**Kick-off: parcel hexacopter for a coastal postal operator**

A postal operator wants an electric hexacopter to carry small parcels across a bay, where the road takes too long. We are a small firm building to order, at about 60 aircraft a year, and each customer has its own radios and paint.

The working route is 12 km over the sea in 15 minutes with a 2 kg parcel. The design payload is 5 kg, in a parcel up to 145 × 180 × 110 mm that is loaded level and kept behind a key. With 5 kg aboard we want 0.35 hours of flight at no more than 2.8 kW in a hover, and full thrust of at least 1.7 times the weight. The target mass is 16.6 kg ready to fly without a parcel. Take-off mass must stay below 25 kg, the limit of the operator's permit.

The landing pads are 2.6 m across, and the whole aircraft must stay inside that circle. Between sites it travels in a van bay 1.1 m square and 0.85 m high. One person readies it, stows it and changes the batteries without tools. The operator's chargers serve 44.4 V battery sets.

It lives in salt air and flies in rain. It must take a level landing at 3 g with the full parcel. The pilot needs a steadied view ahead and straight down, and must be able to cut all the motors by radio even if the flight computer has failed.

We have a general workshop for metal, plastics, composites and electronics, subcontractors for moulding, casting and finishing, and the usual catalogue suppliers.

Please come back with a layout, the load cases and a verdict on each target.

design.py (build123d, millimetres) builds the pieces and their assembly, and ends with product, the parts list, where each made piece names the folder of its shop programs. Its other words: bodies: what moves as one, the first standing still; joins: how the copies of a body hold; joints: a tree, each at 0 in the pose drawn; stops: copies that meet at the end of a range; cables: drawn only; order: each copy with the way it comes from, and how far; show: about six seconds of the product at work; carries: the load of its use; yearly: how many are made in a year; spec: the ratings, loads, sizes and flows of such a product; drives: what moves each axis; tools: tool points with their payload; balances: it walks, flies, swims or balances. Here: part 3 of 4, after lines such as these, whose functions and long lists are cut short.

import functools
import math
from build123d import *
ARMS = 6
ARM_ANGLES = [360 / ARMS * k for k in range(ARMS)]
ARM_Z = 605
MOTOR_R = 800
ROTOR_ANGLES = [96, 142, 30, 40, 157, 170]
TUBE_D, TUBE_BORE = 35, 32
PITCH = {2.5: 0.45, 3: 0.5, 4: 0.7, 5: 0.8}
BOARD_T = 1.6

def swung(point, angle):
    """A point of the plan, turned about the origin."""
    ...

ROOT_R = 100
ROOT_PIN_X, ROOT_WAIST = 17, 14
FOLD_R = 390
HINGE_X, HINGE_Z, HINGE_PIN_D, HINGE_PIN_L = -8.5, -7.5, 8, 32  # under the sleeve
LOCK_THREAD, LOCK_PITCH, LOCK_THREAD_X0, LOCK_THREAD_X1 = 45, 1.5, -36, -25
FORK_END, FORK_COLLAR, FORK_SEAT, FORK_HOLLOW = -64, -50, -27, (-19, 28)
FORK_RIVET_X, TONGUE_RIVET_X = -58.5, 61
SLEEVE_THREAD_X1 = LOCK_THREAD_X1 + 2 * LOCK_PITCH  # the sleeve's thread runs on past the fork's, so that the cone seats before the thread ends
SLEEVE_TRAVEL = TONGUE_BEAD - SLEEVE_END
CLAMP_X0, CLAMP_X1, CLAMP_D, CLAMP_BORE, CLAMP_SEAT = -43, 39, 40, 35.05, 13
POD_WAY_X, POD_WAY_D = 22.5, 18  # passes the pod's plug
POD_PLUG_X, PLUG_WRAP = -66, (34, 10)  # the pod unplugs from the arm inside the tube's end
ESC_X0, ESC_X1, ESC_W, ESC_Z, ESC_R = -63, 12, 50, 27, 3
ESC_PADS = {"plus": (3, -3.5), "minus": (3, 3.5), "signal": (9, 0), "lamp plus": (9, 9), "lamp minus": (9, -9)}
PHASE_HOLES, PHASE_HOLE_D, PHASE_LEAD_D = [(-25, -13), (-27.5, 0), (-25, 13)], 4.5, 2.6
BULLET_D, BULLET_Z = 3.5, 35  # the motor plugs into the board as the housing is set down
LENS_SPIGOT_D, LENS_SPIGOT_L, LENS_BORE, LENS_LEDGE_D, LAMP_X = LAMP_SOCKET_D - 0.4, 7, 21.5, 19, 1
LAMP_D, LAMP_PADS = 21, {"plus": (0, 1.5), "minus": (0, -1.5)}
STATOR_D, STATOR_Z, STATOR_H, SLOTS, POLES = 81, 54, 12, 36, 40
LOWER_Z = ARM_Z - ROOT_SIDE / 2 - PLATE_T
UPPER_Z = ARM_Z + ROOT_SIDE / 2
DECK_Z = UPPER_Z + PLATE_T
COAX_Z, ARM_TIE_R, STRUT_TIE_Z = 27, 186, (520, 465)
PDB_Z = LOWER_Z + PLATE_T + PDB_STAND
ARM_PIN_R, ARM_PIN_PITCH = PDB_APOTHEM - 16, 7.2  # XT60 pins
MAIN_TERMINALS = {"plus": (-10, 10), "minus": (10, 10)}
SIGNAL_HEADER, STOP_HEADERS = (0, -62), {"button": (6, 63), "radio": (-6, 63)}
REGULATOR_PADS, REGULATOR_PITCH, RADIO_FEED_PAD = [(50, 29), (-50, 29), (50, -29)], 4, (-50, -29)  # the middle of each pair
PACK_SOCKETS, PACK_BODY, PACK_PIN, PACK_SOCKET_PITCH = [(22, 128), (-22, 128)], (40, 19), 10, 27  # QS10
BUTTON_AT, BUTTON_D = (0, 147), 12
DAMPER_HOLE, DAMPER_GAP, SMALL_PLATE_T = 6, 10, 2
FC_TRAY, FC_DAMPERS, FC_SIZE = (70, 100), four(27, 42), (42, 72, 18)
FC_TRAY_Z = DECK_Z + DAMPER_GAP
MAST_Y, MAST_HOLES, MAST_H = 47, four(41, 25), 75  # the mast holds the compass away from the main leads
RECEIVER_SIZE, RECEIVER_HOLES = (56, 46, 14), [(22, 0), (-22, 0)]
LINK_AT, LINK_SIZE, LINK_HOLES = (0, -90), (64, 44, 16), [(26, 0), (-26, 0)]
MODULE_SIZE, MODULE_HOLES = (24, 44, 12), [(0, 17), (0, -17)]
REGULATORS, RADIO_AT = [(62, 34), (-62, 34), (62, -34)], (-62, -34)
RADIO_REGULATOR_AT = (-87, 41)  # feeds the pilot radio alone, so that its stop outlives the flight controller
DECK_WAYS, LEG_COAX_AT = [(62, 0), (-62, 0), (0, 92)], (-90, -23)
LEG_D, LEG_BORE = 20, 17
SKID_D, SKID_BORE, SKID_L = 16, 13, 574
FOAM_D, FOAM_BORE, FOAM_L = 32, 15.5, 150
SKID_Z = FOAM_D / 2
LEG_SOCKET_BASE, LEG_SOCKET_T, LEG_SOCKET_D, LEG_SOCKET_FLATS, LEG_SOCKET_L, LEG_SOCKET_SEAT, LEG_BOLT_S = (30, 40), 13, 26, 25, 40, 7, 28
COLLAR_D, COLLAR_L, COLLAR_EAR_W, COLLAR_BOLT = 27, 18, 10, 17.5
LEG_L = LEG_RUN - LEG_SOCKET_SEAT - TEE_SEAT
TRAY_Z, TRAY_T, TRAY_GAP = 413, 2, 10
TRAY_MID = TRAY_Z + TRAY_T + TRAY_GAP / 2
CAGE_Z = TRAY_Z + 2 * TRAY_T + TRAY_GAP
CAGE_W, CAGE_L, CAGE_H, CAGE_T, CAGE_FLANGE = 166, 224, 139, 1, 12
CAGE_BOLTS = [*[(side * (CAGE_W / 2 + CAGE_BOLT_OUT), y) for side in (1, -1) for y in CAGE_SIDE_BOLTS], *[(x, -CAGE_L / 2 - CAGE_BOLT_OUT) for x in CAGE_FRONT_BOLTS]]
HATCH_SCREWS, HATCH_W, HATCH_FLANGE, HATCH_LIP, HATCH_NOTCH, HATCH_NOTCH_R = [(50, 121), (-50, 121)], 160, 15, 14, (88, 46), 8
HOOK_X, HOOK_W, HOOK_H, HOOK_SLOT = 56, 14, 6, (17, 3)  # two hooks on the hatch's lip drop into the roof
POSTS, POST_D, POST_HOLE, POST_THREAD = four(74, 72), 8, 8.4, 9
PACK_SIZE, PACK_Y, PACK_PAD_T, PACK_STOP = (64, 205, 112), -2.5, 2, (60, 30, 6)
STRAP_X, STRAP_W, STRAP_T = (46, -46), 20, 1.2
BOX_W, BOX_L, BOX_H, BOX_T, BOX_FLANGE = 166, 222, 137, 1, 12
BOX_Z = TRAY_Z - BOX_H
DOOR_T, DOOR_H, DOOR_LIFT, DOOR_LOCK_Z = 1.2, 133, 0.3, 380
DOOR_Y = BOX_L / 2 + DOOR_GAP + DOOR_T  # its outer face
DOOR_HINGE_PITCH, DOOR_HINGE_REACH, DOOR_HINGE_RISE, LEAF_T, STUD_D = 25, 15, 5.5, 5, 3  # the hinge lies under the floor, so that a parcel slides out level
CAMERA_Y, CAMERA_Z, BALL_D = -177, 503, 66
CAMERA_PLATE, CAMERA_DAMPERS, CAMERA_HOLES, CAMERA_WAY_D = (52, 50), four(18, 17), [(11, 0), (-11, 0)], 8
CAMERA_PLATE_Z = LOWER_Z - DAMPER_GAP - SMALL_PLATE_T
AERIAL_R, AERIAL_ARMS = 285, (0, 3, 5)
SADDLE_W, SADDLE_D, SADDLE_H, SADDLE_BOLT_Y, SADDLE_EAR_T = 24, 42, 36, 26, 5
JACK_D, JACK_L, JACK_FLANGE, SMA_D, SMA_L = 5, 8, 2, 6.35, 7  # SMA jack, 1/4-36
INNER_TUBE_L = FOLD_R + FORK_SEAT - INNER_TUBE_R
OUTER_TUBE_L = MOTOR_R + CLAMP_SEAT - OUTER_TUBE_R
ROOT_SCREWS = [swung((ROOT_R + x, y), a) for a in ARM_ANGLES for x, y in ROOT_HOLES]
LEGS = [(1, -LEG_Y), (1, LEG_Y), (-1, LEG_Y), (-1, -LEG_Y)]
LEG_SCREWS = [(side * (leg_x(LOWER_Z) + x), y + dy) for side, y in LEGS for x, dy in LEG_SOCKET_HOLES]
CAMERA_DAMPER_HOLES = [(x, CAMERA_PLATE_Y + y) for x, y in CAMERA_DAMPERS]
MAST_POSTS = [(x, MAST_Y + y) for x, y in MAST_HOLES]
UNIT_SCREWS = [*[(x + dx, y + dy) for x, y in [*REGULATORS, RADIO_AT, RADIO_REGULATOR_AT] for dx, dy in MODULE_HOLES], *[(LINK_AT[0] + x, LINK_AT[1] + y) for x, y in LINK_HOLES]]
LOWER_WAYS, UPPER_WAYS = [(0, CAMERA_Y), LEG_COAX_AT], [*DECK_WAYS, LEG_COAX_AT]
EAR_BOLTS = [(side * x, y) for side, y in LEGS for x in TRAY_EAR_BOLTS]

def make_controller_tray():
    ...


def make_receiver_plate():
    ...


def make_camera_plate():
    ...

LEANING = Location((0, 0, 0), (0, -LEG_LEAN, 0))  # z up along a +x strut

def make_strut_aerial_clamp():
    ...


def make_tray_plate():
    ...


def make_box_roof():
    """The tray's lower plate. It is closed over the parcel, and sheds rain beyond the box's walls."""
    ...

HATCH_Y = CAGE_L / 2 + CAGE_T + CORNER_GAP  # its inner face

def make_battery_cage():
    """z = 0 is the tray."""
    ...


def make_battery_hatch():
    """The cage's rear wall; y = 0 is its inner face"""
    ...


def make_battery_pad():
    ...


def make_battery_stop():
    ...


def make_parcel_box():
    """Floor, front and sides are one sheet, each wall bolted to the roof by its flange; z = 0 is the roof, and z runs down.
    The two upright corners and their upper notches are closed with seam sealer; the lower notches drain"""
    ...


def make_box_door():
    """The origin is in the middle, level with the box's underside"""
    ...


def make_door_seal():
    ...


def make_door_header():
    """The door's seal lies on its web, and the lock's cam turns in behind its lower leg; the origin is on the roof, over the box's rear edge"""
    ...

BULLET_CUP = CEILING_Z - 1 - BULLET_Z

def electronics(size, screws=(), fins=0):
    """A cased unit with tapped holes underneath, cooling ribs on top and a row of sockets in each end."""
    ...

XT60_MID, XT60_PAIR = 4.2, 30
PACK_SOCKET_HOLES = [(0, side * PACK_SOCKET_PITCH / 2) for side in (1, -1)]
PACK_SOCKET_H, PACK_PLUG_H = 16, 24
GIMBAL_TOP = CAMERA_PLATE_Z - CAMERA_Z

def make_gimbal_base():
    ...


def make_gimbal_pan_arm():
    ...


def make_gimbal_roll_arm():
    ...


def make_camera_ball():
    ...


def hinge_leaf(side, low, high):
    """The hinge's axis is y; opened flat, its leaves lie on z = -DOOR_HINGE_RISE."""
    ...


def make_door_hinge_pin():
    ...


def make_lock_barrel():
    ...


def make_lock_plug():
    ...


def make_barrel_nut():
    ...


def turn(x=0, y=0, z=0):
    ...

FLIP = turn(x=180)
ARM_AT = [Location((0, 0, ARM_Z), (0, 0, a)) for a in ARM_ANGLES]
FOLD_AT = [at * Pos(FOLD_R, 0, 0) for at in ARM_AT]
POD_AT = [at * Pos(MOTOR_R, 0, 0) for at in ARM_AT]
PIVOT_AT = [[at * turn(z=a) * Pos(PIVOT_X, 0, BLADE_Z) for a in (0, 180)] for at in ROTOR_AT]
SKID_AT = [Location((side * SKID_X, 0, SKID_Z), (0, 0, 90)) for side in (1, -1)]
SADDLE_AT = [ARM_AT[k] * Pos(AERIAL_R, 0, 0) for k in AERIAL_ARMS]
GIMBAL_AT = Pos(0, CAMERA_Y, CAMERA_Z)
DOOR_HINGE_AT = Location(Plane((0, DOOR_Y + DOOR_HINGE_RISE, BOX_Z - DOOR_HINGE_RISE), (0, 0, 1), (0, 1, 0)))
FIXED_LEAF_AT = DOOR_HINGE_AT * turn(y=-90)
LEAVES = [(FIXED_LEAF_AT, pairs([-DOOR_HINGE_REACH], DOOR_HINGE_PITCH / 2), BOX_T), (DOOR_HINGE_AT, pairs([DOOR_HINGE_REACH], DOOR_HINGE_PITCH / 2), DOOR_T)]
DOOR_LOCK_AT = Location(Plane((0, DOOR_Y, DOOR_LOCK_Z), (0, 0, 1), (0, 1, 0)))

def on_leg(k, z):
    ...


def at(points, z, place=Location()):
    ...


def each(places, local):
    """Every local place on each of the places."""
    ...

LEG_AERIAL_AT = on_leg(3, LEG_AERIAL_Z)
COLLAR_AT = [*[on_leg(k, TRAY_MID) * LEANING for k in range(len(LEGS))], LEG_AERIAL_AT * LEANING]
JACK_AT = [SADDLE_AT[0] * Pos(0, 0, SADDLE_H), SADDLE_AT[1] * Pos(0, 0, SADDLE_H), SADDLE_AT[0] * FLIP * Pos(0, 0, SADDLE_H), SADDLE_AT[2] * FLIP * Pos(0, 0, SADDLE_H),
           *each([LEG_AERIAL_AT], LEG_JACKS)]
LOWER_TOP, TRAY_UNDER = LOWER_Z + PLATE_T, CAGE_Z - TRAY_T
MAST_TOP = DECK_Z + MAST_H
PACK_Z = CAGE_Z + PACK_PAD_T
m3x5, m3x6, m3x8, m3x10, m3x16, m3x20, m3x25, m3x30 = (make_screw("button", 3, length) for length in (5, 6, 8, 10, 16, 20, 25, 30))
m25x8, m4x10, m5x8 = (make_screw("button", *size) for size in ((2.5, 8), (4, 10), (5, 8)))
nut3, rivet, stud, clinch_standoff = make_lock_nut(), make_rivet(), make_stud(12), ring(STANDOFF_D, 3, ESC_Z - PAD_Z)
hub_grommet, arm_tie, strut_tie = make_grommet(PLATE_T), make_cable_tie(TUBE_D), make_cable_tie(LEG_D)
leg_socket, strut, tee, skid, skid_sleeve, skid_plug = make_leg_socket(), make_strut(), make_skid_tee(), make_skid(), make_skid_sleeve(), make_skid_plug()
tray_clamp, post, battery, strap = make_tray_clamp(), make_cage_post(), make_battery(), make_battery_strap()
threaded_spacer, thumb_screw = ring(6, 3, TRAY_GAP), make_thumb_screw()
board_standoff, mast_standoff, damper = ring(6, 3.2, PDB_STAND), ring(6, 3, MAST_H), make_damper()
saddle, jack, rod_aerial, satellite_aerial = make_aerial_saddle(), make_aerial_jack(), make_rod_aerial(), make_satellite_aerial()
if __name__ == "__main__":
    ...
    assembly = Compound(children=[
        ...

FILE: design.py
        *[p * FLIP * m3x6 for p in at(UNIT_SCREWS, UPPER_Z)],  # Unit screw
        *[p * FLIP * damper for p in at(FC_DAMPERS, FC_TRAY_Z)],  # Tray damper
        Pos(0, 0, FC_TRAY_Z) * make_controller_tray(),  # Controller tray-1
        Pos(0, 0, FC_TRAY_Z + SMALL_PLATE_T) * electronics(FC_SIZE),  # Flight controller-1
        *[p * mast_standoff for p in at(MAST_POSTS, DECK_Z)],  # Mast standoff
        *[p * m3x8 for p in [*[p * FLIP for p in at(MAST_POSTS, UPPER_Z)], *at(MAST_POSTS, MAST_TOP + SMALL_PLATE_T)]],  # Mast screw
        Pos(0, MAST_Y, MAST_TOP) * make_receiver_plate(),  # Receiver plate-1
        Pos(0, MAST_Y, MAST_TOP + SMALL_PLATE_T) * electronics(RECEIVER_SIZE, RECEIVER_HOLES),  # Satellite receiver-1
        *[p * FLIP * m3x6 for p in at(RECEIVER_HOLES, MAST_TOP, Pos(0, MAST_Y, 0))],  # Receiver screw

        *[on_leg(k, LOWER_Z) * LEANING * leg_socket for k in range(len(LEGS))],  # Leg socket
        *[p * m3x10 for p in at(LEG_SCREWS, LOWER_TOP)],  # Leg screw
        *[on_leg(k, LOWER_Z) * LEANING * Pos(0, 0, -LEG_SOCKET_SEAT) * turn(y=90) * strut for k in range(len(LEGS))],  # Strut
        *[on_leg(k, LOWER_Z) * LEANING * Location((0, s * LEG_SOCKET_FLATS / 2, -LEG_BOLT_S), (-90 * s, 0, 0)) * m3x30 for k, s in enumerate((-1, 1, -1, 1))],  # Strut bolt
        *[on_leg(k, LOWER_Z) * LEANING * Location((0, s * LEG_SOCKET_FLATS / 2, -LEG_BOLT_S), (-90 * s, 0, 0)) * nut3 for k, s in enumerate((1, -1, 1, -1))],  # Strut nut
        *[on_leg(k, SKID_Z) * LEANING * tee for k in range(len(LEGS))],  # Skid tee
        *[p * Pos(-SKID_L / 2, 0, 0) * skid for p in SKID_AT],  # Skid
        *[p * Pos(SKID_L / 2 + 3 - FOAM_L, 0, 0) * skid_sleeve for p in each(SKID_AT, [turn(), turn(z=180)])],  # Skid sleeve
        *[p * Pos(SKID_L / 2, 0, 0) * turn(y=90) * skid_plug for p in each(SKID_AT, [turn(), turn(z=180)])],  # Skid plug
        *[on_leg(k, TRAY_MID) * tray_clamp for k in range(len(LEGS))],  # Tray clamp
        LEG_AERIAL_AT * make_strut_aerial_clamp(),  # Strut aerial clamp-1
        *[p * Location((COLLAR_BOLT, -COLLAR_EAR_W / 2, 0), (90, 0, 0)) * m3x16 for p in COLLAR_AT],  # Collar screw
        *[p * Location((COLLAR_BOLT, COLLAR_EAR_W / 2, 0), (-90, 0, 0)) * nut3 for p in COLLAR_AT],  # Collar nut

        Pos(0, 0, TRAY_UNDER) * make_tray_plate(),  # Tray plate-1
        Pos(0, 0, TRAY_Z) * make_box_roof(),  # Box roof-1
        *[p * threaded_spacer for p in at(CAGE_BOLTS, TRAY_Z + TRAY_T)],  # Tray spacer
        *[p * m3x25 for p in at(CAGE_BOLTS, CAGE_Z + CAGE_T)],  # Cage bolt
        *[p * m3x20 for p in at(EAR_BOLTS, CAGE_Z)],  # Ear bolt
        *[p * FLIP * nut3 for p in [*at(CAGE_BOLTS, TRAY_Z - BOX_T), *at(EAR_BOLTS, TRAY_Z)]],  # Tray nut
        *[p * post for p in at(POSTS, CAGE_Z)],  # Cage post
        *[p * m4x10 for p in [*[p * FLIP for p in at(POSTS, TRAY_UNDER)], *at(POSTS, LOWER_TOP)]],  # Post screw
        Pos(0, 0, CAGE_Z) * make_battery_cage(),  # Battery cage-1
        Pos(0, HATCH_Y, CAGE_Z) * make_battery_hatch(),  # Battery hatch-1
        *[p * threaded_spacer for p in at(HATCH_SCREWS, TRAY_Z + TRAY_T)],  # Hatch spacer
        *[p * FLIP * m3x6 for p in at(HATCH_SCREWS, TRAY_Z - BOX_T)],  # Spacer screw
        *[p * thumb_screw for p in at(HATCH_SCREWS, CAGE_Z + CAGE_T)],  # Thumb screw
        Pos(0, PACK_Y, CAGE_Z) * make_battery_pad(),  # Battery pad-1
        Pos(0, CAGE_T - CAGE_L / 2, PACK_Z + PACK_STOP[1] / 2) * turn(x=-90) * make_battery_stop(),  # Battery stop-1
        *[Pos(s * (PACK_SIZE[0] + 1) / 2, PACK_Y, PACK_Z) * battery for s in (1, -1)],  # Battery
        *[Pos(x, PACK_Y, TRAY_UNDER) * strap for x in STRAP_X],  # Battery strap

        Pos(0, 0, TRAY_Z) * turn(y=180) * make_parcel_box(),  # Parcel box-1
        Pos(0, BOX_L / 2, TRAY_Z) * make_door_header(),  # Door header-1
        Pos(0, DOOR_Y, BOX_Z) * turn(x=90) * make_box_door(),  # Box door-1
        Pos(0, DOOR_Y - DOOR_T, BOX_Z) * turn(x=90) * make_door_seal(),  # Door seal-1
        FIXED_LEAF_AT * hinge_leaf(-1, -20, 4.8),  # Hinge fixed leaf-1
        DOOR_HINGE_AT * hinge_leaf(1, 5, 20),  # Hinge moving leaf-1
        DOOR_HINGE_AT * make_door_hinge_pin(),  # Door hinge pin-1
        *[p * stud for leaf, points, sheet in LEAVES for p in at(points, -DOOR_HINGE_RISE - sheet, leaf)],  # Door stud
        *[p * nut3 for leaf, points, _ in LEAVES for p in at(points, LEAF_T - DOOR_HINGE_RISE, leaf)],  # Door nut
        DOOR_LOCK_AT * make_lock_barrel(),  # Lock barrel-1
        DOOR_LOCK_AT * make_lock_plug(),  # Lock plug-1
        DOOR_LOCK_AT * Pos(0, 0, 2 - DOOR_T) * make_barrel_nut(),  # Lock nut-1

        *[p * damper for p in at(CAMERA_DAMPER_HOLES, LOWER_Z - DAMPER_GAP)],  # Camera damper
        Pos(0, CAMERA_Y, CAMERA_PLATE_Z) * make_camera_plate(),  # Camera plate-1
        *[p * m3x6 for p in at(CAMERA_HOLES, CAMERA_PLATE_Z + SMALL_PLATE_T, Pos(0, CAMERA_Y, 0))],  # Camera screw
        GIMBAL_AT * make_gimbal_base(),  # Gimbal base-1
        GIMBAL_AT * make_gimbal_pan_arm(),  # Gimbal pan arm-1
        GIMBAL_AT * make_gimbal_roll_arm(),  # Gimbal roll arm-1
        GIMBAL_AT * make_camera_ball(),  # Camera ball-1
        *[p * saddle for p in SADDLE_AT],  # Aerial saddle
        *[p * m3x16 for p in each(SADDLE_AT, at([(0, SADDLE_BOLT_Y)], SADDLE_EAR_T))],  # Saddle screw
        *[p * FLIP * nut3 for p in each(SADDLE_AT, at([(0, SADDLE_BOLT_Y)], -SADDLE_EAR_T))],  # Saddle nut
        *[p * jack for p in JACK_AT],  # Aerial jack
        *[p * Pos(0, 0, JACK_FLANGE) * satellite_aerial for p in JACK_AT[:2]],  # Satellite aerial
        *[p * Pos(0, 0, JACK_FLANGE) * rod_aerial for p in JACK_AT[2:]],  # Rod aerial
        *[ARM_AT[k] * Pos(ARM_TIE_R, 0, 0) * turn(y=90) * turn(z=90) * arm_tie for k in AERIAL_ARMS],  # Arm cable tie
        *[on_leg(3, z) * LEANING * turn(z=180) * strut_tie for z in STRUT_TIE_Z],  # Strut cable tie
    ])


# ================================================================ The product
def made(name, material, finish, **more):
    return {name: {"folder": name.lower().replace(" ", "_"), "material": material, "finish": finish, **more}}


def bought(name, what, material, finish, grams=None, **more):
    return {name: {"bought": what, "material": material, "finish": finish, **({"grams": grams} if grams else {}), **more}}


def standard(what, *names, material="stainless steel 316", finish="stainless steel"):
    return {name: {"bought": what, "material": material, "finish": finish} for name in names}


def carbon_tube(name, d, bore, length):
    return bought(name, f"roll-wrapped carbon fibre tube {d} x {bore}, cut {length:.0f} long", "carbon fibre epoxy", CARBON, round(CARBON_DENSITY * math.pi / 4 * (d ** 2 - bore ** 2) * length))


def thread(male, d, pitch, start, end):
    return {"male": male, "d": d, "pitch": pitch, "from": list(start), "to": list(end)}


def blind(points, d, z0, z1):
    return [thread(False, d, PITCH[d], (x, y, z0), (x, y, z1)) for x, y in points]


def copies(name, count, group=0):
    """The copies of a piece that belong to one arm, leg or skid, or all of them."""
    return [f"{name}-{group * count + j + 1}" for j in range(count)]


def spot(place, *point):
    return [round(v, 2) for v in (place * Pos(*point)).position]


def way(place, *direction):
    return [round(v, 5) for v in ((place * Pos(*direction)).position - place.position).normalized()]


ALLOY, SHEET, LAMINATE, BLACK = "aluminium 6061-T6", "aluminium 5052-H32", "phenolic laminate", "black anodised"
CARBON, NYLON, WHITE = "#1b1b1d plastic", "black plastic", "white paint"
CARBON_DENSITY = 0.00155
MOTOR, GIMBAL = "frameless outrunner motor 8112, 110 KV, 44.4 V, 3 N m", "three-axis gimbal camera, 12 V 6 W, with direct-drive motors and encoders"
DOOR_HINGE, DOOR_LOCK = "torque hinge 42 x 40, 270 degrees, 0.5 N m, plain holes for M3", "cam lock 16 x 16, ramped cam 30, 2 keys, keyed alike"
CABLE_TIE, XT60_PLUG = "black cable tie 2.5 x 160, UV-stabilised, 80 N", "XT60I plug, 60 A, with signal pin"
SMA = [thread(False, SMA_D, 0.706, (0, 0, 0), (0, 0, SMA_L))]
MODULE_THREADS = blind(MODULE_HOLES, 3, 0, 5)

pieces = {
    **made("Lower plate", LAMINATE, CARBON), **made("Upper plate", LAMINATE, CARBON), **made("Tray plate", LAMINATE, CARBON), **made("Box roof", LAMINATE, CARBON),
    **made("Controller tray", LAMINATE, CARBON), **made("Receiver plate", LAMINATE, CARBON), **made("Camera plate", LAMINATE, CARBON),
    **made("Canopy", "ASA", "white plastic"), **made("Canopy gasket", "foam", "black foam"), **made("Arch trim", "PA12", NYLON),
    **made("Arm root", ALLOY, BLACK), **made("Fold tongue", ALLOY, BLACK), **made("Stop ring", ALLOY, BLACK),
    **made("Fold fork", ALLOY, BLACK, threads=[thread(True, LOCK_THREAD, LOCK_PITCH, (LOCK_THREAD_X0, 0, 0), (LOCK_THREAD_X1, 0, 0))]),
    **made("Lock sleeve", ALLOY, BLACK, threads=[thread(False, LOCK_THREAD, LOCK_PITCH, (LOCK_THREAD_X0, 0, 0), (SLEEVE_THREAD_X1, 0, 0))]),
    **made("Pod clamp", ALLOY, BLACK), **made("Pod floor", SHEET, BLACK), **made("Pod housing", ALLOY, BLACK), **made("Pod gasket", "foam", "black foam"),
    **made("Lamp lens", "PETG", "clear"), **made("Controller board", "FR4", "green"), **made("Lamp board", "FR4", "white"), **made("Distribution board", "FR4", "green"),
    **made("Motor base", ALLOY, BLACK), **made("Motor cap", ALLOY, BLACK), **made("Motor shaft", "stainless steel 316", "stainless steel"),
    **made("Propeller yoke", ALLOY, BLACK), **made("Propeller plate", ALLOY, BLACK),
    **made("Leg socket", ALLOY, BLACK), **made("Skid tee", "PA12", NYLON), **made("Skid sleeve", "foam", "#38383a foam"),
    **made("Tray clamp", "PA12", NYLON), **made("Strut aerial clamp", "PA12", NYLON), **made("Aerial saddle", "PA12", NYLON),
    **made("Battery cage", SHEET, WHITE), **made("Battery hatch", SHEET, WHITE), **made("Cage post", ALLOY, BLACK),
    **made("Battery pad", "foam", "black foam"), **made("Battery stop", "foam", "black foam"),
    **made("Parcel box", SHEET, WHITE), **made("Box door", SHEET, WHITE), **made("Door header", SHEET, WHITE), **made("Door seal", "foam", "black foam"),

    **carbon_tube("Inner tube", TUBE_D, TUBE_BORE, INNER_TUBE_L), **carbon_tube("Outer tube", TUBE_D, TUBE_BORE, OUTER_TUBE_L),
    **carbon_tube("Strut", LEG_D, LEG_BORE, LEG_L), **carbon_tube("Skid", SKID_D, SKID_BORE, SKID_L),
    **bought("Stator core", MOTOR, "electrical steel", "dark grey steel", 160), **bought("Stator winding", MOTOR, "copper", "copper", 75),
    **bought("Magnet ring", MOTOR, "steel, with neodymium magnets", "black paint", 88),
    **bought("Clockwise blade", "folding propeller blade 30 x 10.5 inch, clockwise", "carbon-filled nylon", "#4b505a plastic", 58),
    **bought("Anticlockwise blade", "folding propeller blade 30 x 10.5 inch, anticlockwise", "carbon-filled nylon", "#4b505a plastic", 58),
    **standard("BEARING 6901", "Bearing outer ring", "Bearing inner ring", material="hardened stainless steel 440C"),  # sealed on both sides
    **bought("Wave washer", "wave spring washer 12 x 18 x 0.2, for 12 mm shaft, 25 N", "stainless spring steel 301", "stainless steel", 0.2, flexible=True),
    **bought("Shaft washer", "large washer ISO 7093 M5, 5.3 x 15 x 1.2", "stainless steel 316", "stainless steel", 1.5),
    **bought("Pivot sleeve", "stainless precision spacer 8 x 5.3 x 14", "stainless steel 303", "stainless steel", 3.1),
    **bought("Blade washer", "acetal washer 8.2 x 17 x 0.5", "acetal (POM)", NYLON, 0.15),
    **bought("Blade spring", "stainless disc spring DIN 2093 C, 16 x 8.2 x 0.4, 0.9 high, 155 N at 0.5", "stainless spring steel 301", "stainless steel", 0.45, flexible=True),

    **bought("Cross pin", "slotted spring pin ISO 8752 3 x 40, stainless", "stainless spring steel 301", "stainless steel", 1.3, flexible=True),
    **bought("Hinge bush", "flanged plain bush 8 x 10 x 6, flange 15, solid bronze", "phosphor bronze", "bronze", 2.2),
    **bought("Hinge pin", "coiled spring pin ISO 8750 8 x 32, stainless", "stainless spring steel 301", "stainless steel", 7.6),
    **bought("Fold rivet", "blind rivet ISO 15983 3 x 10, dome, stainless, grip 5 to 6.5", "stainless steel 304", "stainless steel", 0.75, set=True),
    **bought("Lock O-ring", "ORING 37.5x1.5", "rubber NBR", "black rubber"),
    **bought("Pod grommet", "rubber grommet for a 12 mm hole, 12 x 8, 3 mm panel", "rubber", "black rubber", 1.03, flexible=True),  # potted with silicone round its five leads
    **bought("Hub grommet", "rubber grommet for a 12 mm hole, 12 x 8, 3 mm panel", "rubber", "black rubber", 1.03, flexible=True),
    **bought("Arm cable tie", CABLE_TIE, "PA6", NYLON, 0.45, flexible=True), **bought("Strut cable tie", CABLE_TIE, "PA6", NYLON, 0.3, flexible=True),
    **bought("Lead bush", "silicone boot for a 3.5 mm bullet plug, for a 4.5 mm hole", "silicone", "black rubber", 0.2),
    **bought("Plug wrap", "self-adhesive foam tape, 10 wide", "foam", "black foam", 0.5),
    **bought("Gap pad", "self-adhesive thermal gap pad 18 x 40 x 3.5, 5 W/mK", "silicone", "grey rubber", 6.4),
    **bought("Tray damper", "silicone damper ball 13 x 10, for 6 mm holes", "silicone", "blue rubber", 1),
    **bought("Camera damper", "silicone damper ball 13 x 10, for 6 mm holes", "silicone", "black rubber", 1),
    **bought("Skid plug", "tube end plug or cap, plug for tube dia. 16 x 1-2", "polyethylene", NYLON, 1),

    **bought("Battery", "lithium polymer battery pack 6S 22.2 V 30 Ah 10C, with protection board, thermistor and pull loop", "lithium pouch cells", NYLON, 3000),
    **bought("Battery strap", "hook-and-loop battery strap 20 x 800", "nylon webbing", "black fabric", 16, flexible=True),
    **bought("Pack socket", "QS10 panel socket, two poles, 180 A lasting, 300 A peak", "PA6", NYLON, 26, threads=blind(PACK_SOCKET_HOLES, 2.5, 0, 5)),
    **bought("Pack plug", "QS10-S anti-spark plug, two poles, 180 A lasting, 300 A peak", "PA6", NYLON, 24),
    **bought("Arm socket", "XT60I board socket, 60 A, with signal pin", "PA6", "yellow plastic", 4),
    **bought("Pod socket", "XT60I cable socket, 60 A, with signal pin", "PA6", "yellow plastic", 4),
    **bought("Arm plug", XT60_PLUG, "PA6", "yellow plastic", 4), **bought("Pod plug", XT60_PLUG, "PA6", "yellow plastic", 4),
    **bought("Phase socket", "3.5 mm bullet socket for boards, 50 A", "brass", "gold", 0.5), **bought("Phase plug", "3.5 mm bullet plug, 50 A", "brass", "gold", 0.6),
    **bought("Arming button", "sealed panel push button 12 mm, latching, 24 V 2 A", "stainless steel", "stainless steel", 7, threads=[thread(True, BUTTON_D, 0.75, (0, 0, 0), (0, 0, 13))]),
    **bought("Button nut", "panel nut M12x0.75", "brass", "nickel", 1, threads=[thread(False, BUTTON_D, 0.75, (0, 0, 0), (0, 0, 2))]),
    **bought("Five volt regulator", "step-down regulator, 60 V in, 5 V 5 A out", "aluminium", BLACK, 22, threads=MODULE_THREADS),
    **bought("Twelve volt regulator", "step-down regulator, 60 V in, 12 V 4 A out", "aluminium", BLACK, 22, threads=MODULE_THREADS),
    **bought("Pilot radio", "pilot's receiver and telemetry radio, 915 MHz, 5 V 1 W", "ABS", NYLON, 18, threads=MODULE_THREADS),
    **bought("Data link", "video and data link, 2.4 GHz, 12 V 7 W", "aluminium", BLACK, 75, threads=blind(LINK_HOLES, 3, 0, 5)),
    **bought("Flight controller", "flight controller with two inertial sensors and barometer, 5 V 3 W", "aluminium", "dark grey paint", 65),
    **bought("Satellite receiver", "two-aerial RTK satellite receiver with compass, 5 V 1 W", "ABS", NYLON, 45, threads=blind(RECEIVER_HOLES, 3, 0, 5)),
    **bought("Aerial jack", "SMA jack with coaxial lead", "brass", "black paint", 4, threads=[thread(True, SMA_D, 0.706, (0, 0, JACK_FLANGE), (0, 0, JACK_FLANGE + SMA_L))]),
    **bought("Satellite aerial", "helical satellite aerial, SMA", "ABS", NYLON, 18, threads=SMA), **bought("Rod aerial", "rod aerial 130 mm, SMA", "ABS", NYLON, 12, threads=SMA),
    **bought("Gimbal base", GIMBAL, "aluminium", NYLON, 40, threads=blind(CAMERA_HOLES, 3, GIMBAL_TOP, GIMBAL_TOP - 6)),
    **bought("Gimbal pan arm", GIMBAL, "aluminium", NYLON, 32), **bought("Gimbal roll arm", GIMBAL, "aluminium", "dark grey paint", 28), **bought("Camera ball", GIMBAL, "ABS", NYLON, 55),

    **bought("Hinge fixed leaf", DOOR_HINGE, "zinc die-cast", "black powder coated", 35), **bought("Hinge moving leaf", DOOR_HINGE, "zinc die-cast", "black powder coated", 29),
    **bought("Door hinge pin", DOOR_HINGE, "stainless steel 303", "stainless steel", 6),
    **bought("Lock barrel", DOOR_LOCK, "zinc die-cast", "chrome", 11.6, threads=[thread(True, 16, 1, (0, 0, 0), (0, 0, -16))]),
    **bought("Lock plug", DOOR_LOCK, "zinc die-cast, with a zinc steel cam", "zinc steel", 16.5),
    **bought("Lock nut", DOOR_LOCK, "zinc steel", "zinc steel", 2.2, threads=[thread(False, 16, 1, (0, 0, -2), (0, 0, -4.5))]),
    **bought("Thumb screw", "knurled thumb screw M3 x 8 with nylon locking patch, head 12 x 7.5", "stainless steel 303", "stainless steel", 3.6, threads=[thread(True, 3, 0.5, (0, 0, 0), (0, 0, -8))]),
    **bought("Tray spacer", "aluminium round spacer M3 x 10, threaded, outside 6", "aluminium", BLACK, 0.6, threads=blind([(0, 0)], 3, 0, TRAY_GAP)),
    **bought("Board spacer", "aluminium round spacer M3 x 6, plain, outside 6", "aluminium", "plain aluminium", 0.33),
    **bought("Hatch spacer", "stainless round spacer M3 x 10, threaded, outside 6", "stainless steel 303", "black", 1.7, threads=blind([(0, 0)], 3, 0, TRAY_GAP)),
    **bought("Mast standoff", "aluminium round spacer M3 x 75, threaded, outside 6", "aluminium", "plain aluminium", 4.5, threads=blind([(0, 0)], 3, 0, MAST_H)),
    # Screws in tapped holes are set with thread locker; "joins" names it only for those that spin
    **standard("ISO7380 M2.5x8", "Socket screw"), **standard("ISO7380 M3x5", "Controller screw"), **standard("ISO7380 M3x5", "Key screw", finish="black"),
    **standard("STANDOFF M3x6", "Controller standoff"), **standard("STUD M3x12", "Door stud"), **standard("ISO7089 M5", "Bolt washer"),
    **standard("ISO7380 M3x6", "Unit screw", "Receiver screw", "Spacer screw", "Camera screw"), **standard("ISO7380 M3x8", "Floor screw", "Housing screw", "Mast screw"),
    **standard("ISO7380 M3x10", "Leg screw"), **standard("ISO7380 M3x16", "Board screw", "Collar screw", "Saddle screw"),
    **standard("ISO7380 M3x20", "Ear bolt", finish="black"), **standard("ISO7380 M3x25", "Cage bolt", finish="black"), **standard("ISO7380 M3x30", "Strut bolt", finish="black"),
    **standard("ISO7380 M4x10", "Lower root screw", "Upper root screw", "Motor screw", "Post screw"), **standard("ISO7380 M5x8", "Shaft screw"),
    **standard("ISO4762 M3x12", "Pinch screw"), **standard("ISO4762 M3x25", "Propeller screw"), **standard("ISO4762 M5x25", "Blade bolt"),
    **standard("TAPPING 2.2x9.5", "Lens screw"), **standard("TAPPING 2.9x13", "Canopy screw"),
    **standard("ISO10511 M3", "Board nut", "Collar nut", "Saddle nut", "Door nut"), **standard("ISO10511 M3", "Strut nut", "Tray nut", finish="black"),
}

bodies, joins, joints, stops, drives, order, cables, parked = {"frame": ["Lower plate-1"]}, [], [], [], [], [], [], {}
UP, DOWN, AFT, AHEAD = [0, 0, 1], [0, 0, -1], [0, 1, 0], [0, -1, 0]
LOCK_OPEN = round(SLEEVE_TRAVEL / LOCK_PITCH * 360)
CANOPY_LIFT = 160


def put(names, direction=None, travel=0, **more):
    return {"put": [names] if isinstance(names, str) else names, **({"from": direction, "travel": travel} if direction else {}), **more}


def group(name, *steps):
    return {"group": name, "steps": list(steps)}


# ---- The aerials' jacks are bonded into their holders first
JACK_HOLDERS = ["Aerial saddle-1", "Aerial saddle-2", "Aerial saddle-1", "Aerial saddle-3", "Strut aerial clamp-1", "Strut aerial clamp-1"]
JACKS, AERIALS = copies("Aerial jack", 6), [*copies("Satellite aerial", 2), *copies("Rod aerial", 4)]
joins += [[c, holder, "glue"] for c, holder in zip(JACKS, JACK_HOLDERS)]
for name, holder in (*zip(("saddle 1", "saddle 2", "saddle 3"), copies("Aerial saddle", 3)), ("strut aerials", "Strut aerial clamp-1")):
    order += [group(name, put(holder), *[put(c, way(place, 0, 0, 1), 12) for c, place, its in zip(JACKS, JACK_AT, JACK_HOLDERS) if its == holder])]

# ---- The six arms, each with its fold, pod, motor and propeller
for k, place in enumerate(ARM_AT):
    n = k + 1
    one = lambda name: f"{name}-{n}"
    some = lambda name, count: copies(name, count, k)
    out, inward, left, right = way(place, 1, 0, 0), way(place, -1, 0, 0), way(place, 0, 1, 0), way(place, 0, -1, 0)
    rivets, bushes, outers, inners, washers = some("Fold rivet", 4), some("Hinge bush", 2), some("Bearing outer ring", 2), some("Bearing inner ring", 2), some("Blade washer", 4)
    blades = copies("Clockwise blade" if k % 2 else "Anticlockwise blade", 2, k // 2)
    bodies[f"arm {n}"] = [*map(one, ("Fold tongue", "Lock O-ring", "Stop ring", "Outer tube", "Pod socket", "Plug wrap", "Pod plug", "Pod clamp", "Pod floor", "Pod grommet", "Gap pad", "Pod gasket",
                                     "Pod housing", "Controller board", "Lamp lens", "Lamp board", "Motor base", "Stator core", "Stator winding")), *rivets[2:], *bushes, *outers, *some("Lens screw", 2),
                          *[c for name in ("Pinch screw", "Lead bush", "Phase plug", "Phase socket") for c in some(name, 3)],
                          *[c for name in ("Key screw", "Floor screw", "Housing screw", "Controller standoff", "Controller screw", "Motor screw") for c in some(name, 4)]]
    bodies[f"sleeve {n}"] = [one("Lock sleeve")]
    bodies[f"rotor {n}"] = [*map(one, ("Motor cap", "Magnet ring", "Motor shaft", "Wave washer", "Shaft washer", "Shaft screw", "Propeller yoke", "Propeller plate")),
                            *inners, *washers, *some("Propeller screw", 4), *[c for name in ("Blade spring", "Pivot sleeve", "Bolt washer", "Blade bolt") for c in some(name, 2)]]
    joins += [[one(a), one(b), how] for a, b, how in (
        ("Inner tube", "Arm root", "glue"), ("Inner tube", "Fold fork", "glue"), ("Outer tube", "Fold tongue", "glue"), ("Hinge pin", "Fold fork", "press"),
        ("Stop ring", "Fold tongue", "glue"), ("Pod clamp", "Outer tube", "clamp"), ("Gap pad", "Pod floor", "glue"), ("Lamp board", "Lamp lens", "glue"), ("Stator core", "Motor base", "glue"),
        ("Magnet ring", "Motor cap", "glue"), ("Motor shaft", "Motor cap", "press"), ("Cross pin", "Arm root", "press"), ("Plug wrap", "Pod socket", "glue"), ("Plug wrap", "Outer tube", "press"))]
    joins += [[c, one(name), "glue"] for screw, count, name in (("Shaft screw", 1, "Motor shaft"), ("Propeller screw", 4, "Motor cap"), ("Blade bolt", 2, "Propeller yoke"))
              for c in some(screw, count)]  # thread locker
    joins += [[c, one(name), "stake"] for name, pair in (("Inner tube", rivets[:2]), ("Outer tube", rivets[2:])) for c in pair]
    joins += [[c, one(name), "press"] for name, rings in (("Fold tongue", bushes), ("Motor base", outers), ("Pod floor", some("Controller standoff", 4))) for c in rings]
    joins += [[inners[1], one("Motor shaft"), "press"]]  # a push fit: the wave washer slides this ring until its balls bear
    for boot, plug, socket in zip(some("Lead bush", 3), some("Phase plug", 3), some("Phase socket", 3)):
        joins += [[boot, one("Pod housing"), "glue"], [plug, boot, "glue"], [socket, one("Controller board"), "solder"]]
    joins += [[one("Arch trim"), "Canopy-1", "glue"], [one("Arm socket"), "Distribution board-1", "solder"]]
    joins += [[one(f"{end} plug"), one(f"{end} socket"), "press"] for end in ("Arm", "Pod")]  # plugged in, and held by its sprung contacts
    across = (ARM_ANGLES[k] - ROTOR_ANGLES[k]) % 180 - 90  # the propeller is turned across the arm before it folds
    along = (ARM_ANGLES[k] - ROTOR_ANGLES[k] - across) % 360 - 180  # and its blades are laid along it
    parked[n] = across, along
    joints += [
        {"name": f"fold {n}", "type": "hinge", "on": "frame", "moves": f"arm {n}", "at": spot(FOLD_AT[k], HINGE_X, 0, HINGE_Z), "axis": left, "range": [0, 90],
         "after": {f"lock {n}": LOCK_OPEN, f"rotor {n}": across}, "holds_by": [one("Fold tongue"), one("Fold fork")]},
        {"name": f"lock {n}", "type": "screw", "on": f"arm {n}", "moves": f"sleeve {n}", "at": spot(FOLD_AT[k], 0, 0, 0), "axis": out, "pitch": LOCK_PITCH,
         "range": [0, LOCK_OPEN]},  # the sleeve leaves its thread after 11 mm and slides the other 33
        {"name": f"rotor {n}", "type": "hinge", "on": f"arm {n}", "moves": f"rotor {n}", "at": spot(POD_AT[k], 0, 0, STATOR_Z), "axis": UP}]
    stops += [{"joint": f"fold {n}", "at": end, "between": [one("Fold tongue"), one("Fold fork")]} for end in (0, 90)]
    stops += [{"joint": f"lock {n}", "at": end, "between": [one("Lock sleeve"), one(name)]} for end, name in ((0, "Fold tongue"), (LOCK_OPEN, "Stop ring"))]
    drives += [{"joint": f"rotor {n}", "by": [one("Stator core"), one("Magnet ring")], "rated": 1.8, "peak": 3, "speed": 19200, "brake": False}]
    for letter, copy, pivot, washer in zip("ab", blades, PIVOT_AT[k], washers[1::2]):
        bodies[f"blade {n}{letter}"] = [copy]
        joints += [{"name": f"blade {n}{letter}", "type": "hinge", "on": f"rotor {n}", "moves": f"blade {n}{letter}", "at": spot(pivot, 0, 0, 0), "axis": UP,
                    "range": [-90, 90], "holds_by": [washer, copy]}]
    order += [
        group(f"bell {n}", put(one("Motor cap")), put(one("Motor shaft"), UP, 40), put(one("Magnet ring"), DOWN, 10)),
        group(f"controller {n}", put(one("Controller board")), put(some("Phase socket", 3), UP, 5)),
        group(f"floor plate {n}", put(one("Pod floor")), put(some("Controller standoff", 4), DOWN, 8), put([one("Pod grommet"), one("Gap pad")], UP, 10)),
        group(f"floor {n}", put(one("Pod clamp")), put(f"@floor plate {n}", UP, 10), put(some("Floor screw", 4), UP, 12), put(one("Pod gasket"), UP, 10),
              put(f"@controller {n}", UP, 10), put(some("Controller screw", 4), UP, 10)),
        group(f"lamp {n}", put(one("Lamp lens")), put(one("Lamp board"), inward, 15)),
        group(f"pod {n}", put(one("Motor base")), put([outers[0], inners[0]], DOWN, 16), put([outers[1], inners[1]], UP, 10),
              put([one("Stator core"), one("Stator winding")], UP, 30), put(one("Wave washer"), UP, 5), put(f"@bell {n}", UP, 35),
              put(one("Shaft washer"), DOWN, 10), put(one("Shaft screw"), DOWN, 16), put(one("Pod housing"), DOWN, 20), put(some("Motor screw", 4), DOWN, 28),
              put(some("Lead bush", 3), DOWN, 24), put(some("Phase plug", 3), DOWN, 20), put(f"@floor {n}", DOWN, 25), put(some("Housing screw", 4), DOWN, 62),
              put(f"@lamp {n}", out, 12), put(some("Lens screw", 2)[0], left, 12), put(some("Lens screw", 2)[1], right, 12)),
        group(f"outer arm {n}", put(one("Fold tongue")), put(bushes[0], left, 25), put(bushes[1], right, 25), put(one("Lock O-ring"), out, 65), put(one("Outer tube"), out, 60)),
        group(f"pod lead {n}", put(one("Pod socket")), put(one("Plug wrap"), inward, 12), put(one("Pod plug"), out, 10)),
        group(f"whole arm {n}", put(one("Arm root")), put(one("Inner tube"), out, 70), put(one("Cross pin"), left, 45),
              *([put(f"@saddle {AERIAL_ARMS.index(k) + 1}", out, 105)] if k in AERIAL_ARMS else []), put(one("Fold fork"), out, 50),
              put(f"@outer arm {n}", out, 40), put(one("Hinge pin"), left, 40), put(one("Lock sleeve"), out, 470), put(one("Stop ring"), out, 380),
              put(rivets[::2], left, 15), put(rivets[1::2], right, 15), put(f"@pod lead {n}", out, 85), put(f"@pod {n}", out, 70),
              put(some("Key screw", 4)[::2], left, 20), put(some("Key screw", 4)[1::2], right, 20), put(some("Pinch screw", 3), left, 25)),
        group(f"propeller {n}", put(one("Propeller yoke")), put(some("Pivot sleeve", 2), UP, 10), put(washers[::2], UP, 15), put(blades, UP, 15), put(washers[1::2], UP, 8),
              put(some("Blade spring", 2), UP, 8), put(one("Propeller plate"), UP, 8), put(some("Bolt washer", 2), UP, 5), put(some("Blade bolt", 2), UP, 30))]

# ---- Camera and box door
bodies |= {"pan": ["Gimbal pan arm-1"], "roll": ["Gimbal roll arm-1"], "camera": ["Camera ball-1"], "lock": ["Lock plug-1"],
           "door": ["Box door-1", "Door seal-1", "Hinge moving leaf-1", "Lock barrel-1", "Lock nut-1", *copies("Door stud", 2, 1), *copies("Door nut", 2, 1)]}
for name, on, moves, axis, reach, by in (("camera pan", "frame", "pan", UP, [-90, 90], ["Gimbal base-1", "Gimbal pan arm-1"]),
                                         ("camera roll", "pan", "roll", AFT, [-35, 35], ["Gimbal pan arm-1", "Gimbal roll arm-1"]),
                                         ("camera tilt", "roll", "camera", [1, 0, 0], [-25, 90], ["Gimbal roll arm-1", "Camera ball-1"])):
    joints += [{"name": name, "type": "hinge", "on": on, "moves": moves, "at": [0, CAMERA_Y, CAMERA_Z], "axis": axis, "range": reach}]
    drives += [{"joint": name, "by": by, "rated": 0.03, "peak": 0.06, "speed": 90, "brake": False}]
joints += [{"name": "door", "type": "hinge", "on": "frame", "moves": "door", "at": spot(DOOR_HINGE_AT, 0, 0, 0), "axis": way(DOOR_HINGE_AT, 0, -1, 0), "range": [0, 180],
            "after": {"door lock": 90}, "holds_by": ["Hinge fixed leaf-1", "Hinge moving leaf-1"]},
           {"name": "door lock", "type": "hinge", "on": "door", "moves": "lock", "at": spot(DOOR_LOCK_AT, 0, 0, 0), "axis": AFT, "range": [0, 90],
            "holds_by": ["Lock barrel-1", "Lock plug-1"]}]
stops += [{"joint": "door", "at": 0, "between": ["Door seal-1", "Parcel box-1"]}]
joins += [["Door seal-1", "Box door-1", "glue"], *[[c, sheet, "press"] for j, sheet in enumerate(("Parcel box-1", "Box door-1")) for c in copies("Door stud", 2, j)]]

# ---- Joins of the frame
for k in range(len(LEGS)):
    n, skid_name = k + 1, f"Skid-{k // 2 + 1}"
    joins += [[f"Skid tee-{n}", f"Strut-{n}", "glue"], [f"Skid tee-{n}", skid_name, "glue"], [f"Skid sleeve-{n}", skid_name, "glue"], [f"Skid plug-{n}", skid_name, "press"],
              [f"Tray clamp-{n}", f"Strut-{n}", "clamp"]]
joins += [["Strut aerial clamp-1", "Strut-4", "clamp"], ["Battery pad-1", "Tray plate-1", "glue"], ["Battery stop-1", "Battery cage-1", "glue"],
          ["Flight controller-1", "Controller tray-1", "glue"],  # double-sided tape
          *[[f"Pack plug-{n}", f"Pack socket-{n}", "press"] for n in (1, 2)],  # plugged in, and held by its sprung contacts
          *[[f"Battery strap-{n}", f"Battery-{n}", "tie"] for n in (1, 2)],  # threaded through the tray beforehand, and closed by hook and loop
          *[[f"Arm cable tie-{j + 1}", f"Inner tube-{k + 1}", "tie"] for j, k in enumerate(AERIAL_ARMS)], *[[c, "Strut-4", "tie"] for c in copies("Strut cable tie", 2)],
          *[[f"Aerial saddle-{j + 1}", f"Inner tube-{k + 1}", "clamp"] for j, k in enumerate(AERIAL_ARMS)]]

# ---- Order of assembly: what is built aside, then the aircraft from its lower plate
UNITS = [*copies("Five volt regulator", 3), "Twelve volt regulator-1", "Pilot radio-1", "Data link-1"]
HUB_GROMMETS = copies("Hub grommet", len(LOWER_WAYS + UPPER_WAYS))
GIMBAL_PARTS = ["Gimbal base-1", "Gimbal pan arm-1", "Gimbal roll arm-1", "Camera ball-1"]
LEG_UP = [way(on_leg(k, 0) * LEANING, 0, 0, 1) for k in range(len(LEGS))]
LEG_DOWN = [[-v for v in up] for up in LEG_UP]
order += [
    group("door", put("Box door-1"), put(copies("Door stud", 2, 1), AHEAD, 15), put("Door seal-1", AHEAD, 10), put("Lock barrel-1", AFT, 30), put("Lock nut-1", AHEAD, 25), put("Lock plug-1", AHEAD, 25),
          put(["Hinge fixed leaf-1", "Hinge moving leaf-1", "Door hinge pin-1"], AFT, 15), put(copies("Door nut", 2, 1), AFT, 10)),
    group("box", put("Parcel box-1"), put(copies("Door stud", 2), UP, 15), put("@door", path=[[0, 0, -12], [0, 40, 0]]), put(copies("Door nut", 2), DOWN, 10)),
    group("cage", put("Battery cage-1"), put("Battery stop-1", AFT, 225)),
    group("roof", put("Box roof-1"), put("Door header-1", DOWN, 10), put(copies("Spacer screw", 2), DOWN, 10), put(copies("Hatch spacer", 2), UP, 10)),
    # The tray is built downward from its upper plate; each spacer is screwed on to its bolt, so that nothing lies loose
    group("tray", put("Tray plate-1"), put(copies("Cage post", 4), UP, 10), put(copies("Post screw", 4), DOWN, 15), put("Battery pad-1", UP, 10), put("@cage", UP, 160),
          put(copies("Cage bolt", len(CAGE_BOLTS)), UP, 30), put(copies("Tray spacer", len(CAGE_BOLTS)), DOWN, 25), put(copies("Ear bolt", len(EAR_BOLTS)), UP, 25),
          put(copies("Tray clamp", 4), DOWN, 25), put("@roof", DOWN, 20), put(copies("Tray nut", len(CAGE_BOLTS + EAR_BOLTS))[len(CAGE_BOLTS):], DOWN, 10),
          put("@box", DOWN, 20), put(copies("Tray nut", len(CAGE_BOLTS)), DOWN, 15)),
    group("distribution", put("Distribution board-1"), put(copies("Arm socket", ARMS), UP, 10)),
    group("gimbal", put(GIMBAL_PARTS), put("Camera plate-1", UP, 10), put(copies("Camera screw", 2), UP, 10), put(copies("Camera damper", 4), UP, 10)),
    group("receiver", put("Receiver plate-1"), put("Satellite receiver-1", UP, 10), put(copies("Receiver screw", 2), DOWN, 10)),
    group("deck", put("Upper plate-1"), put(HUB_GROMMETS[len(LOWER_WAYS):], UP, 10), put(UNITS, UP, 10), put(copies("Unit screw", len(UNIT_SCREWS)), DOWN, 10), put(copies("Tray damper", 4), UP, 10),
          put("Controller tray-1", UP, 10), put("Flight controller-1", UP, 10), put(copies("Mast standoff", 4), UP, 40), put(copies("Mast screw", 4), DOWN, 10)),
    group("hood", put("Canopy-1"), put(copies("Arch trim", ARMS), DOWN, 60)),
    *[group(f"skid {j + 1}", put(f"Skid-{j + 1}"), put(f"Skid tee-{2 * j + 1 + j}", AHEAD, 260), put(f"Skid tee-{2 * j + 2 - j}", AFT, 260),
            put([f"Skid sleeve-{2 * j + 1}"], AFT, 160), put([f"Skid sleeve-{2 * j + 2}"], AHEAD, 160), put(f"Skid plug-{2 * j + 1}", AFT, 15), put(f"Skid plug-{2 * j + 2}", AHEAD, 15))
      for j in range(2)],

    put("Lower plate-1"), put(HUB_GROMMETS[:len(LOWER_WAYS)], UP, 10), put("Canopy gasket-1", UP, 10), put(copies("Leg socket", 4), DOWN, 10), put(copies("Leg screw", len(LEG_SCREWS)), UP, 15),
    put(copies("Pack socket", 2), UP, 10), put(copies("Socket screw", 4), DOWN, 10), put("Arming button-1", DOWN, 20), put("Button nut-1", UP, 20),
    put(copies("Board screw", ARMS), DOWN, 20), put(copies("Board spacer", ARMS), UP, 20), put("@distribution", UP, 20), put(copies("Board nut", ARMS), UP, 10),
    *[put(f"Arm plug-{k + 1}", way(place, 1, 0, 0), 10) for k, place in enumerate(ARM_AT)],
    *[put(f"@whole arm {k + 1}", UP, 40) for k in range(ARMS)], put(copies("Lower root screw", len(ROOT_SCREWS)), DOWN, 15),
    put("@tray", DOWN, 60), put(copies("Post screw", 4, 1), UP, 15), *[put(copies("Strut", 2, j), LEG_DOWN[2 * j], 200) for j in range(2)],
    *[put(f"Strut bolt-{k + 1}", AFT if y > 0 else AHEAD, 35) for k, (_, y) in enumerate(LEGS)],
    *[put(f"Strut nut-{k + 1}", AHEAD if y > 0 else AFT, 10) for k, (_, y) in enumerate(LEGS)],
    put("@strut aerials", LEG_DOWN[3], 370), *[put(f"@skid {j + 1}", LEG_DOWN[2 * j], 40) for j in range(2)],  # the tees' glue cures on the bolted struts, which aim them
    *[put(f"{name}-{j + 1}", way(place, 0, side, 0), 20) for name, side in (("Collar screw", -1), ("Collar nut", 1)) for j, place in enumerate(COLLAR_AT)],
    put("@deck", UP, 20), put(copies("Upper root screw", len(ROOT_SCREWS)), UP, 15), put("@receiver", UP, 10), put(copies("Mast screw", 4, 1), UP, 10),
    put("@gimbal", DOWN, 10), put(copies("Saddle screw", 3), UP, 20), put(copies("Saddle nut", 3), DOWN, 10),
    *[put(aerial, way(place, 0, 0, 1), 10) for aerial, place in zip(AERIALS, JACK_AT)], put([*copies("Arm cable tie", 3), *copies("Strut cable tie", 2)], in_place="tied"),
    put("@hood", UP, CANOPY_LIFT), *[put(f"Canopy screw-{k + 1}", path=[[0, 0, -20], [100 * v for v in way(ARM_AT[k], 1, 0, 0)]]) for k in range(ARMS)],
    put("Battery-1", AFT, 240), put("Battery-2", AFT, 240), put(copies("Battery strap", 2), in_place="threaded"), put("Battery hatch-1", path=[[0, 0, HOOK_H], [0, 25, 0]]),
    put(copies("Thumb screw", 2), UP, 12), put(copies("Pack plug", 2), path=[[0, 0, -30], [0, 60, 0]]),
    *[put(f"@propeller {k + 1}", UP, 10) for k in range(ARMS)], put(copies("Propeller screw", 4 * ARMS), UP, 30),
]

# ---- Electrics
# 44.4 V: two 6S 30 Ah packs in series, 63 A in a hover and 162 A for seconds; 8 AWG leads and 180 A anti-spark plugs (the isolator) to the distribution board's 250 A screw terminals.
#   There each arm has its own 40 A fuse and power switch, and each regulator its own 2 A fuse, straight from the packs: a fault in one branch leaves the others running.
#   Each rotor: a 12 AWG pair (27 A peak) and a signal lead from its arm socket to a keyed plug at its pod, and three plugged phase leads from the controller board to the winding.
#   The controller governs at 3200 rpm, limits the phases to 35 A (3 N m) and trips at 45 A. The motors have no brake or encoder: it reads the rotor's angle from the phases.
#   Each lamp takes 65 mA from its controller board, through a resettable fuse and a resistor.
#   Through each fold and over the root's cross pin the three leads run in one braided sleeve
# 5 V, 3 x 5 A: two fused regulators feed the flight controller, which feeds the satellite receiver and sends the six throttle signals.
#   The third, fused too, feeds the pilot radio alone; the lead between radio and flight controller carries only data.
# 12 V, 4 A: one fused regulator feeds the data link, and through it the camera with its three drives.
# Stop: the arming button, pressed in, or the pilot radio's own stop output opens all six power switches, whatever the flight controller does; a broken stop lead stops nothing.
#   The button is pressed while the aircraft is handled; from outside the rotors' circle the pilot holds and releases the stop by radio.
RED, BLACK_WIRE, GREY = "red rubber", "black rubber", "grey rubber"
OUT, IN = (1, 0, 0), (-1, 0, 0)


def lead(d, finish, *stretches):
    """A cable of one or more stretches: a body, the place that the points are given in, and the points, each with its heading."""
    cables.append({"d": d, "finish": finish, "through": [[body, spot(place, *point), way(place, *heading)] for body, place, points in stretches for point, heading in points]})


def hub_lead(d, finish, *points):
    lead(d, finish, ("frame", Location(), points))


PDB_TOP, POD_TURN_R = PDB_Z + BOARD_T, 10
PLUG_END, PLUG_Z = ARM_PIN_R + XT60_PAIR, PDB_TOP + XT60_MID - ARM_Z
OVER_PINS, SLACK_X = 6.5, FOLD_R + 36
COIL_X, COIL_R, COIL_PITCH, COIL_TURNS = SLACK_X + 40, 11, 68, 3  # slack for the fold, and to draw the pod's socket out of the tube
for k, place in enumerate(ARM_AT):
    arm, pod = f"arm {k + 1}", POD_AT[k]
    for pad, d, finish, y, lift, shift in (("plus", 3.2, RED, -1.7, 0, 0), ("minus", 3.2, BLACK_WIRE, 1.7, 0, 0), ("signal", 1.4, GREY, 0, 2.6, -2.6)):
        x, z = POD_WAY_X + shift, OVER_PINS + lift
        pad_x, pad_y = ESC_PADS[pad]
        r, start = COIL_R + lift, -1.5 * math.degrees(y / COIL_R)
        coil = [((COIL_X + COIL_PITCH * j / 4, *swung((0, r), start + 90 * j)), (COIL_PITCH, *swung((-math.tau * r, 0), start + 90 * j))) for j in range(4 * COIL_TURNS + 1)]
        lead(d, finish,
             ("frame", place, [((PLUG_END, 2.1 * y, PLUG_Z + lift), OUT), ((ROOT_R + ROOT_PIN_X - 5, y, z), OUT), ((190, y, z - 16), OUT), ((FOLD_R + FORK_RIVET_X - 30, y, z), OUT),
                               ((FOLD_R + FORK_SEAT, y, z), OUT)]),
             (arm, place, [((SLACK_X, y, z), OUT), *coil, ((MOTOR_R + POD_PLUG_X, 2.1 * y, lift), OUT)]))
        lead(d, finish, (arm, pod, [((POD_PLUG_X + XT60_PAIR, 2.1 * y, lift), OUT), ((x - 14, y, lift - 6), OUT), ((x, y, 8), UP), ((x, y, ESC_Z), UP),
                                    (((x + pad_x) / 2, (y + pad_y) / 2, ESC_Z + min(POD_TURN_R, (x - pad_x) / 2 + 1)), IN), ((pad_x, pad_y, ESC_Z), DOWN)]))
    for pole, finish, side in (("plus", RED, 1), ("minus", BLACK_WIRE, -1)):
        x, y = ESC_PADS[f"lamp {pole}"]
        lead(1, finish, (arm, pod, [((x, y, ESC_Z), UP), ((x + 8, y - side, ESC_Z + 7), OUT), ((POD_WAY_X + 2.7, 0.6 * side, ESC_Z), DOWN), ((POD_WAY_X + 2.7, 0.6 * side, 10), DOWN),
                                    ((CLAMP_X1 - 4, LAMP_PADS[pole][1], 0), OUT), ((CLAMP_X1 + LAMP_X + BOARD_T, LAMP_PADS[pole][1], 0), OUT)]))
    for x, y in PHASE_HOLES:
        lead(PHASE_LEAD_D, BLACK_WIRE, (arm, pod, [((x, y, BULLET_Z + BULLET_CUP), UP), ((x, y, STATOR_Z - 3.5), UP)]))

PACK_LEAD_Z, SOCKET_TOP = PACK_Z + PACK_SIZE[2] - 10, LOWER_TOP + PACK_SOCKET_H
for x, y in PACK_SOCKETS:
    for side, finish in ((1, RED), (-1, BLACK_WIRE)):
        hub_lead(5, finish, ((x + side * PACK_PIN, PACK_Y + PACK_SIZE[1] / 2, PACK_LEAD_Z), AFT), ((x + side * PACK_PIN, y, LOWER_Z - PACK_PLUG_H), UP))
SOCKET_X, SOCKET_Y = PACK_SOCKETS[0]
hub_lead(5, BLACK_WIRE, ((SOCKET_X + PACK_PIN, SOCKET_Y, SOCKET_TOP), UP), ((SOCKET_X - PACK_PIN, SOCKET_Y, SOCKET_TOP + 20), IN), ((PACK_PIN - SOCKET_X, SOCKET_Y, SOCKET_TOP + 20), IN),
         ((-SOCKET_X - PACK_PIN, SOCKET_Y, SOCKET_TOP), DOWN))
MAIN_BEND, MAIN_PAIR_X, MAIN_PAIR_YS = 15, 2.6, (81, 56)  # under the compass the main leads lie side by side, so that their fields cancel
MAIN_Z = SOCKET_TOP + MAIN_BEND
for pole, finish, side in (("plus", RED, -1), ("minus", BLACK_WIRE, 1)):
    x, y = MAIN_TERMINALS[pole]
    hub_lead(5, finish, ((side * (SOCKET_X - PACK_PIN), SOCKET_Y, SOCKET_TOP), UP), ((side * (SOCKET_X - PACK_PIN), SOCKET_Y - MAIN_BEND, MAIN_Z), AHEAD),
             *[((side * MAIN_PAIR_X, along, MAIN_Z), AHEAD) for along in MAIN_PAIR_YS],
             ((x, y + MAIN_BEND, MAIN_Z), AHEAD), ((x, y, MAIN_Z - MAIN_BEND), DOWN), ((x, y, PDB_TOP), DOWN))

UNIT_Z, FC_Z, FC_END = DECK_Z + MODULE_SIZE[2] / 2, FC_TRAY_Z + SMALL_PLATE_T + FC_SIZE[2] / 2, FC_SIZE[1] / 2 - 1
MODULE_END, LINK_END, LINK_Z = MODULE_SIZE[1] / 2 - 1, LINK_SIZE[1] / 2 - 1, DECK_Z + LINK_SIZE[2] / 2
RECEIVER_END, RECEIVER_Z = RECEIVER_SIZE[1] / 2 - 1, MAST_TOP + SMALL_PLATE_T + RECEIVER_SIZE[2] / 2
for (x, y), (px, py) in zip(REGULATORS, REGULATOR_PADS):
    sx, sy = math.copysign(1, x), math.copysign(1, y)
    for shift, finish in ((REGULATOR_PITCH / 2, RED), (-REGULATOR_PITCH / 2, BLACK_WIRE)):
        hub_lead(1.5, finish, ((px + sx * shift, py, PDB_Z), UP), ((x + sx * shift, sy * 1.2, UPPER_Z), UP), ((x + sx * shift, sy * 1.2, DECK_Z), UP),
                 ((x + sx * shift, y - sy * MODULE_END, UNIT_Z), (0, sy, 0)))
for x, y in REGULATORS[:2]:
    side = math.copysign(1, x)
    hub_lead(2, BLACK_WIRE, ((x, y + MODULE_END, UNIT_Z), AFT), ((side * 42, 63, UNIT_Z + 7), (-side, 0, 0.3)), ((side * 13, FC_END + 8, FC_Z), AHEAD), ((side * 13, FC_END, FC_Z), AHEAD))
x, y = RADIO_REGULATOR_AT  # its two-core supply comes up beside the strut aerials' leads
hub_lead(2, BLACK_WIRE, ((*RADIO_FEED_PAD, PDB_TOP), UP), ((LEG_COAX_AT[0], LEG_COAX_AT[1] + 2.6, UPPER_Z), UP), ((LEG_COAX_AT[0], LEG_COAX_AT[1] + 2.6, DECK_Z), UP),
         ((x - 3, y - MODULE_END, UNIT_Z), AFT))
hub_lead(2, BLACK_WIRE, ((x + 5, y - MODULE_END, UNIT_Z), AHEAD), ((RADIO_AT[0] - 5.5, RADIO_AT[1] + MODULE_END, UNIT_Z), AHEAD))
hub_lead(2, BLACK_WIRE, ((REGULATORS[2][0], REGULATORS[2][1] - MODULE_END, UNIT_Z), AHEAD), ((46, -110, LINK_Z), AHEAD), ((34, -122, LINK_Z), IN), ((22, LINK_AT[1] - LINK_END, LINK_Z), AFT))
hub_lead(3.4, GREY, ((*SIGNAL_HEADER, PDB_TOP), UP), ((0, SIGNAL_HEADER[1] + 22, UPPER_Z - 9), AFT), ((0, 78, UPPER_Z - 9), AFT), ((*DECK_WAYS[2], DECK_Z + 3), UP), ((0, 74, FC_Z), AHEAD), ((0, FC_END, FC_Z), AHEAD))
hub_lead(2, GREY, ((*BUTTON_AT, LOWER_Z + 17), UP), ((0, BUTTON_AT[1] - 12, LOWER_Z + 29), AHEAD), ((3, 84, LOWER_Z + 29), AHEAD), ((*STOP_HEADERS["button"], PDB_TOP), DOWN))
hub_lead(1.5, GREY, ((RADIO_AT[0], RADIO_AT[1] + MODULE_END, UNIT_Z), AFT), ((RADIO_AT[0], -1.8, DECK_Z), DOWN), ((RADIO_AT[0], -1.8, UPPER_Z), DOWN), ((-48, 16, LOWER_Z + 31), (0.6, 0.8, 0)),
         ((-20, 54, LOWER_Z + 29), (0.7, 0.7, -0.1)), ((*STOP_HEADERS["radio"], PDB_TOP), DOWN))
hub_lead(2, GREY, ((0, -FC_END, FC_Z), AHEAD), ((0, LINK_AT[1] + LINK_END, LINK_Z), AHEAD))
hub_lead(2, GREY, ((-12, -FC_END, FC_Z), AHEAD), ((-40, -62, FC_Z - 5), (-1, -0.3, -0.3)), ((-50, -65, UNIT_Z + 3), (-1, 0, -0.3)), ((RADIO_AT[0] + 4, RADIO_AT[1] - MODULE_END, UNIT_Z), AFT))
hub_lead(2, GREY, ((12, -FC_END, FC_Z), AHEAD), ((12, -52, FC_Z + 16), UP), ((12, -30, RECEIVER_Z), AFT), ((12, MAST_Y - RECEIVER_END, RECEIVER_Z), AFT))
hub_lead(2.6, BLACK_WIRE, ((0, LINK_AT[1] - LINK_END, LINK_Z), AHEAD), ((0, CAMERA_Y + 20, LINK_Z), AHEAD), ((0, CAMERA_Y, LINK_Z - 20), DOWN), ((0, CAMERA_Y, CAMERA_PLATE_Z), DOWN))

# Coaxial leads: from the receiver and the data link through the arch trims to the saddles, and from the pilot radio down a strut
COAX_D, JACK_END = 1.2, SADDLE_H - JACK_L
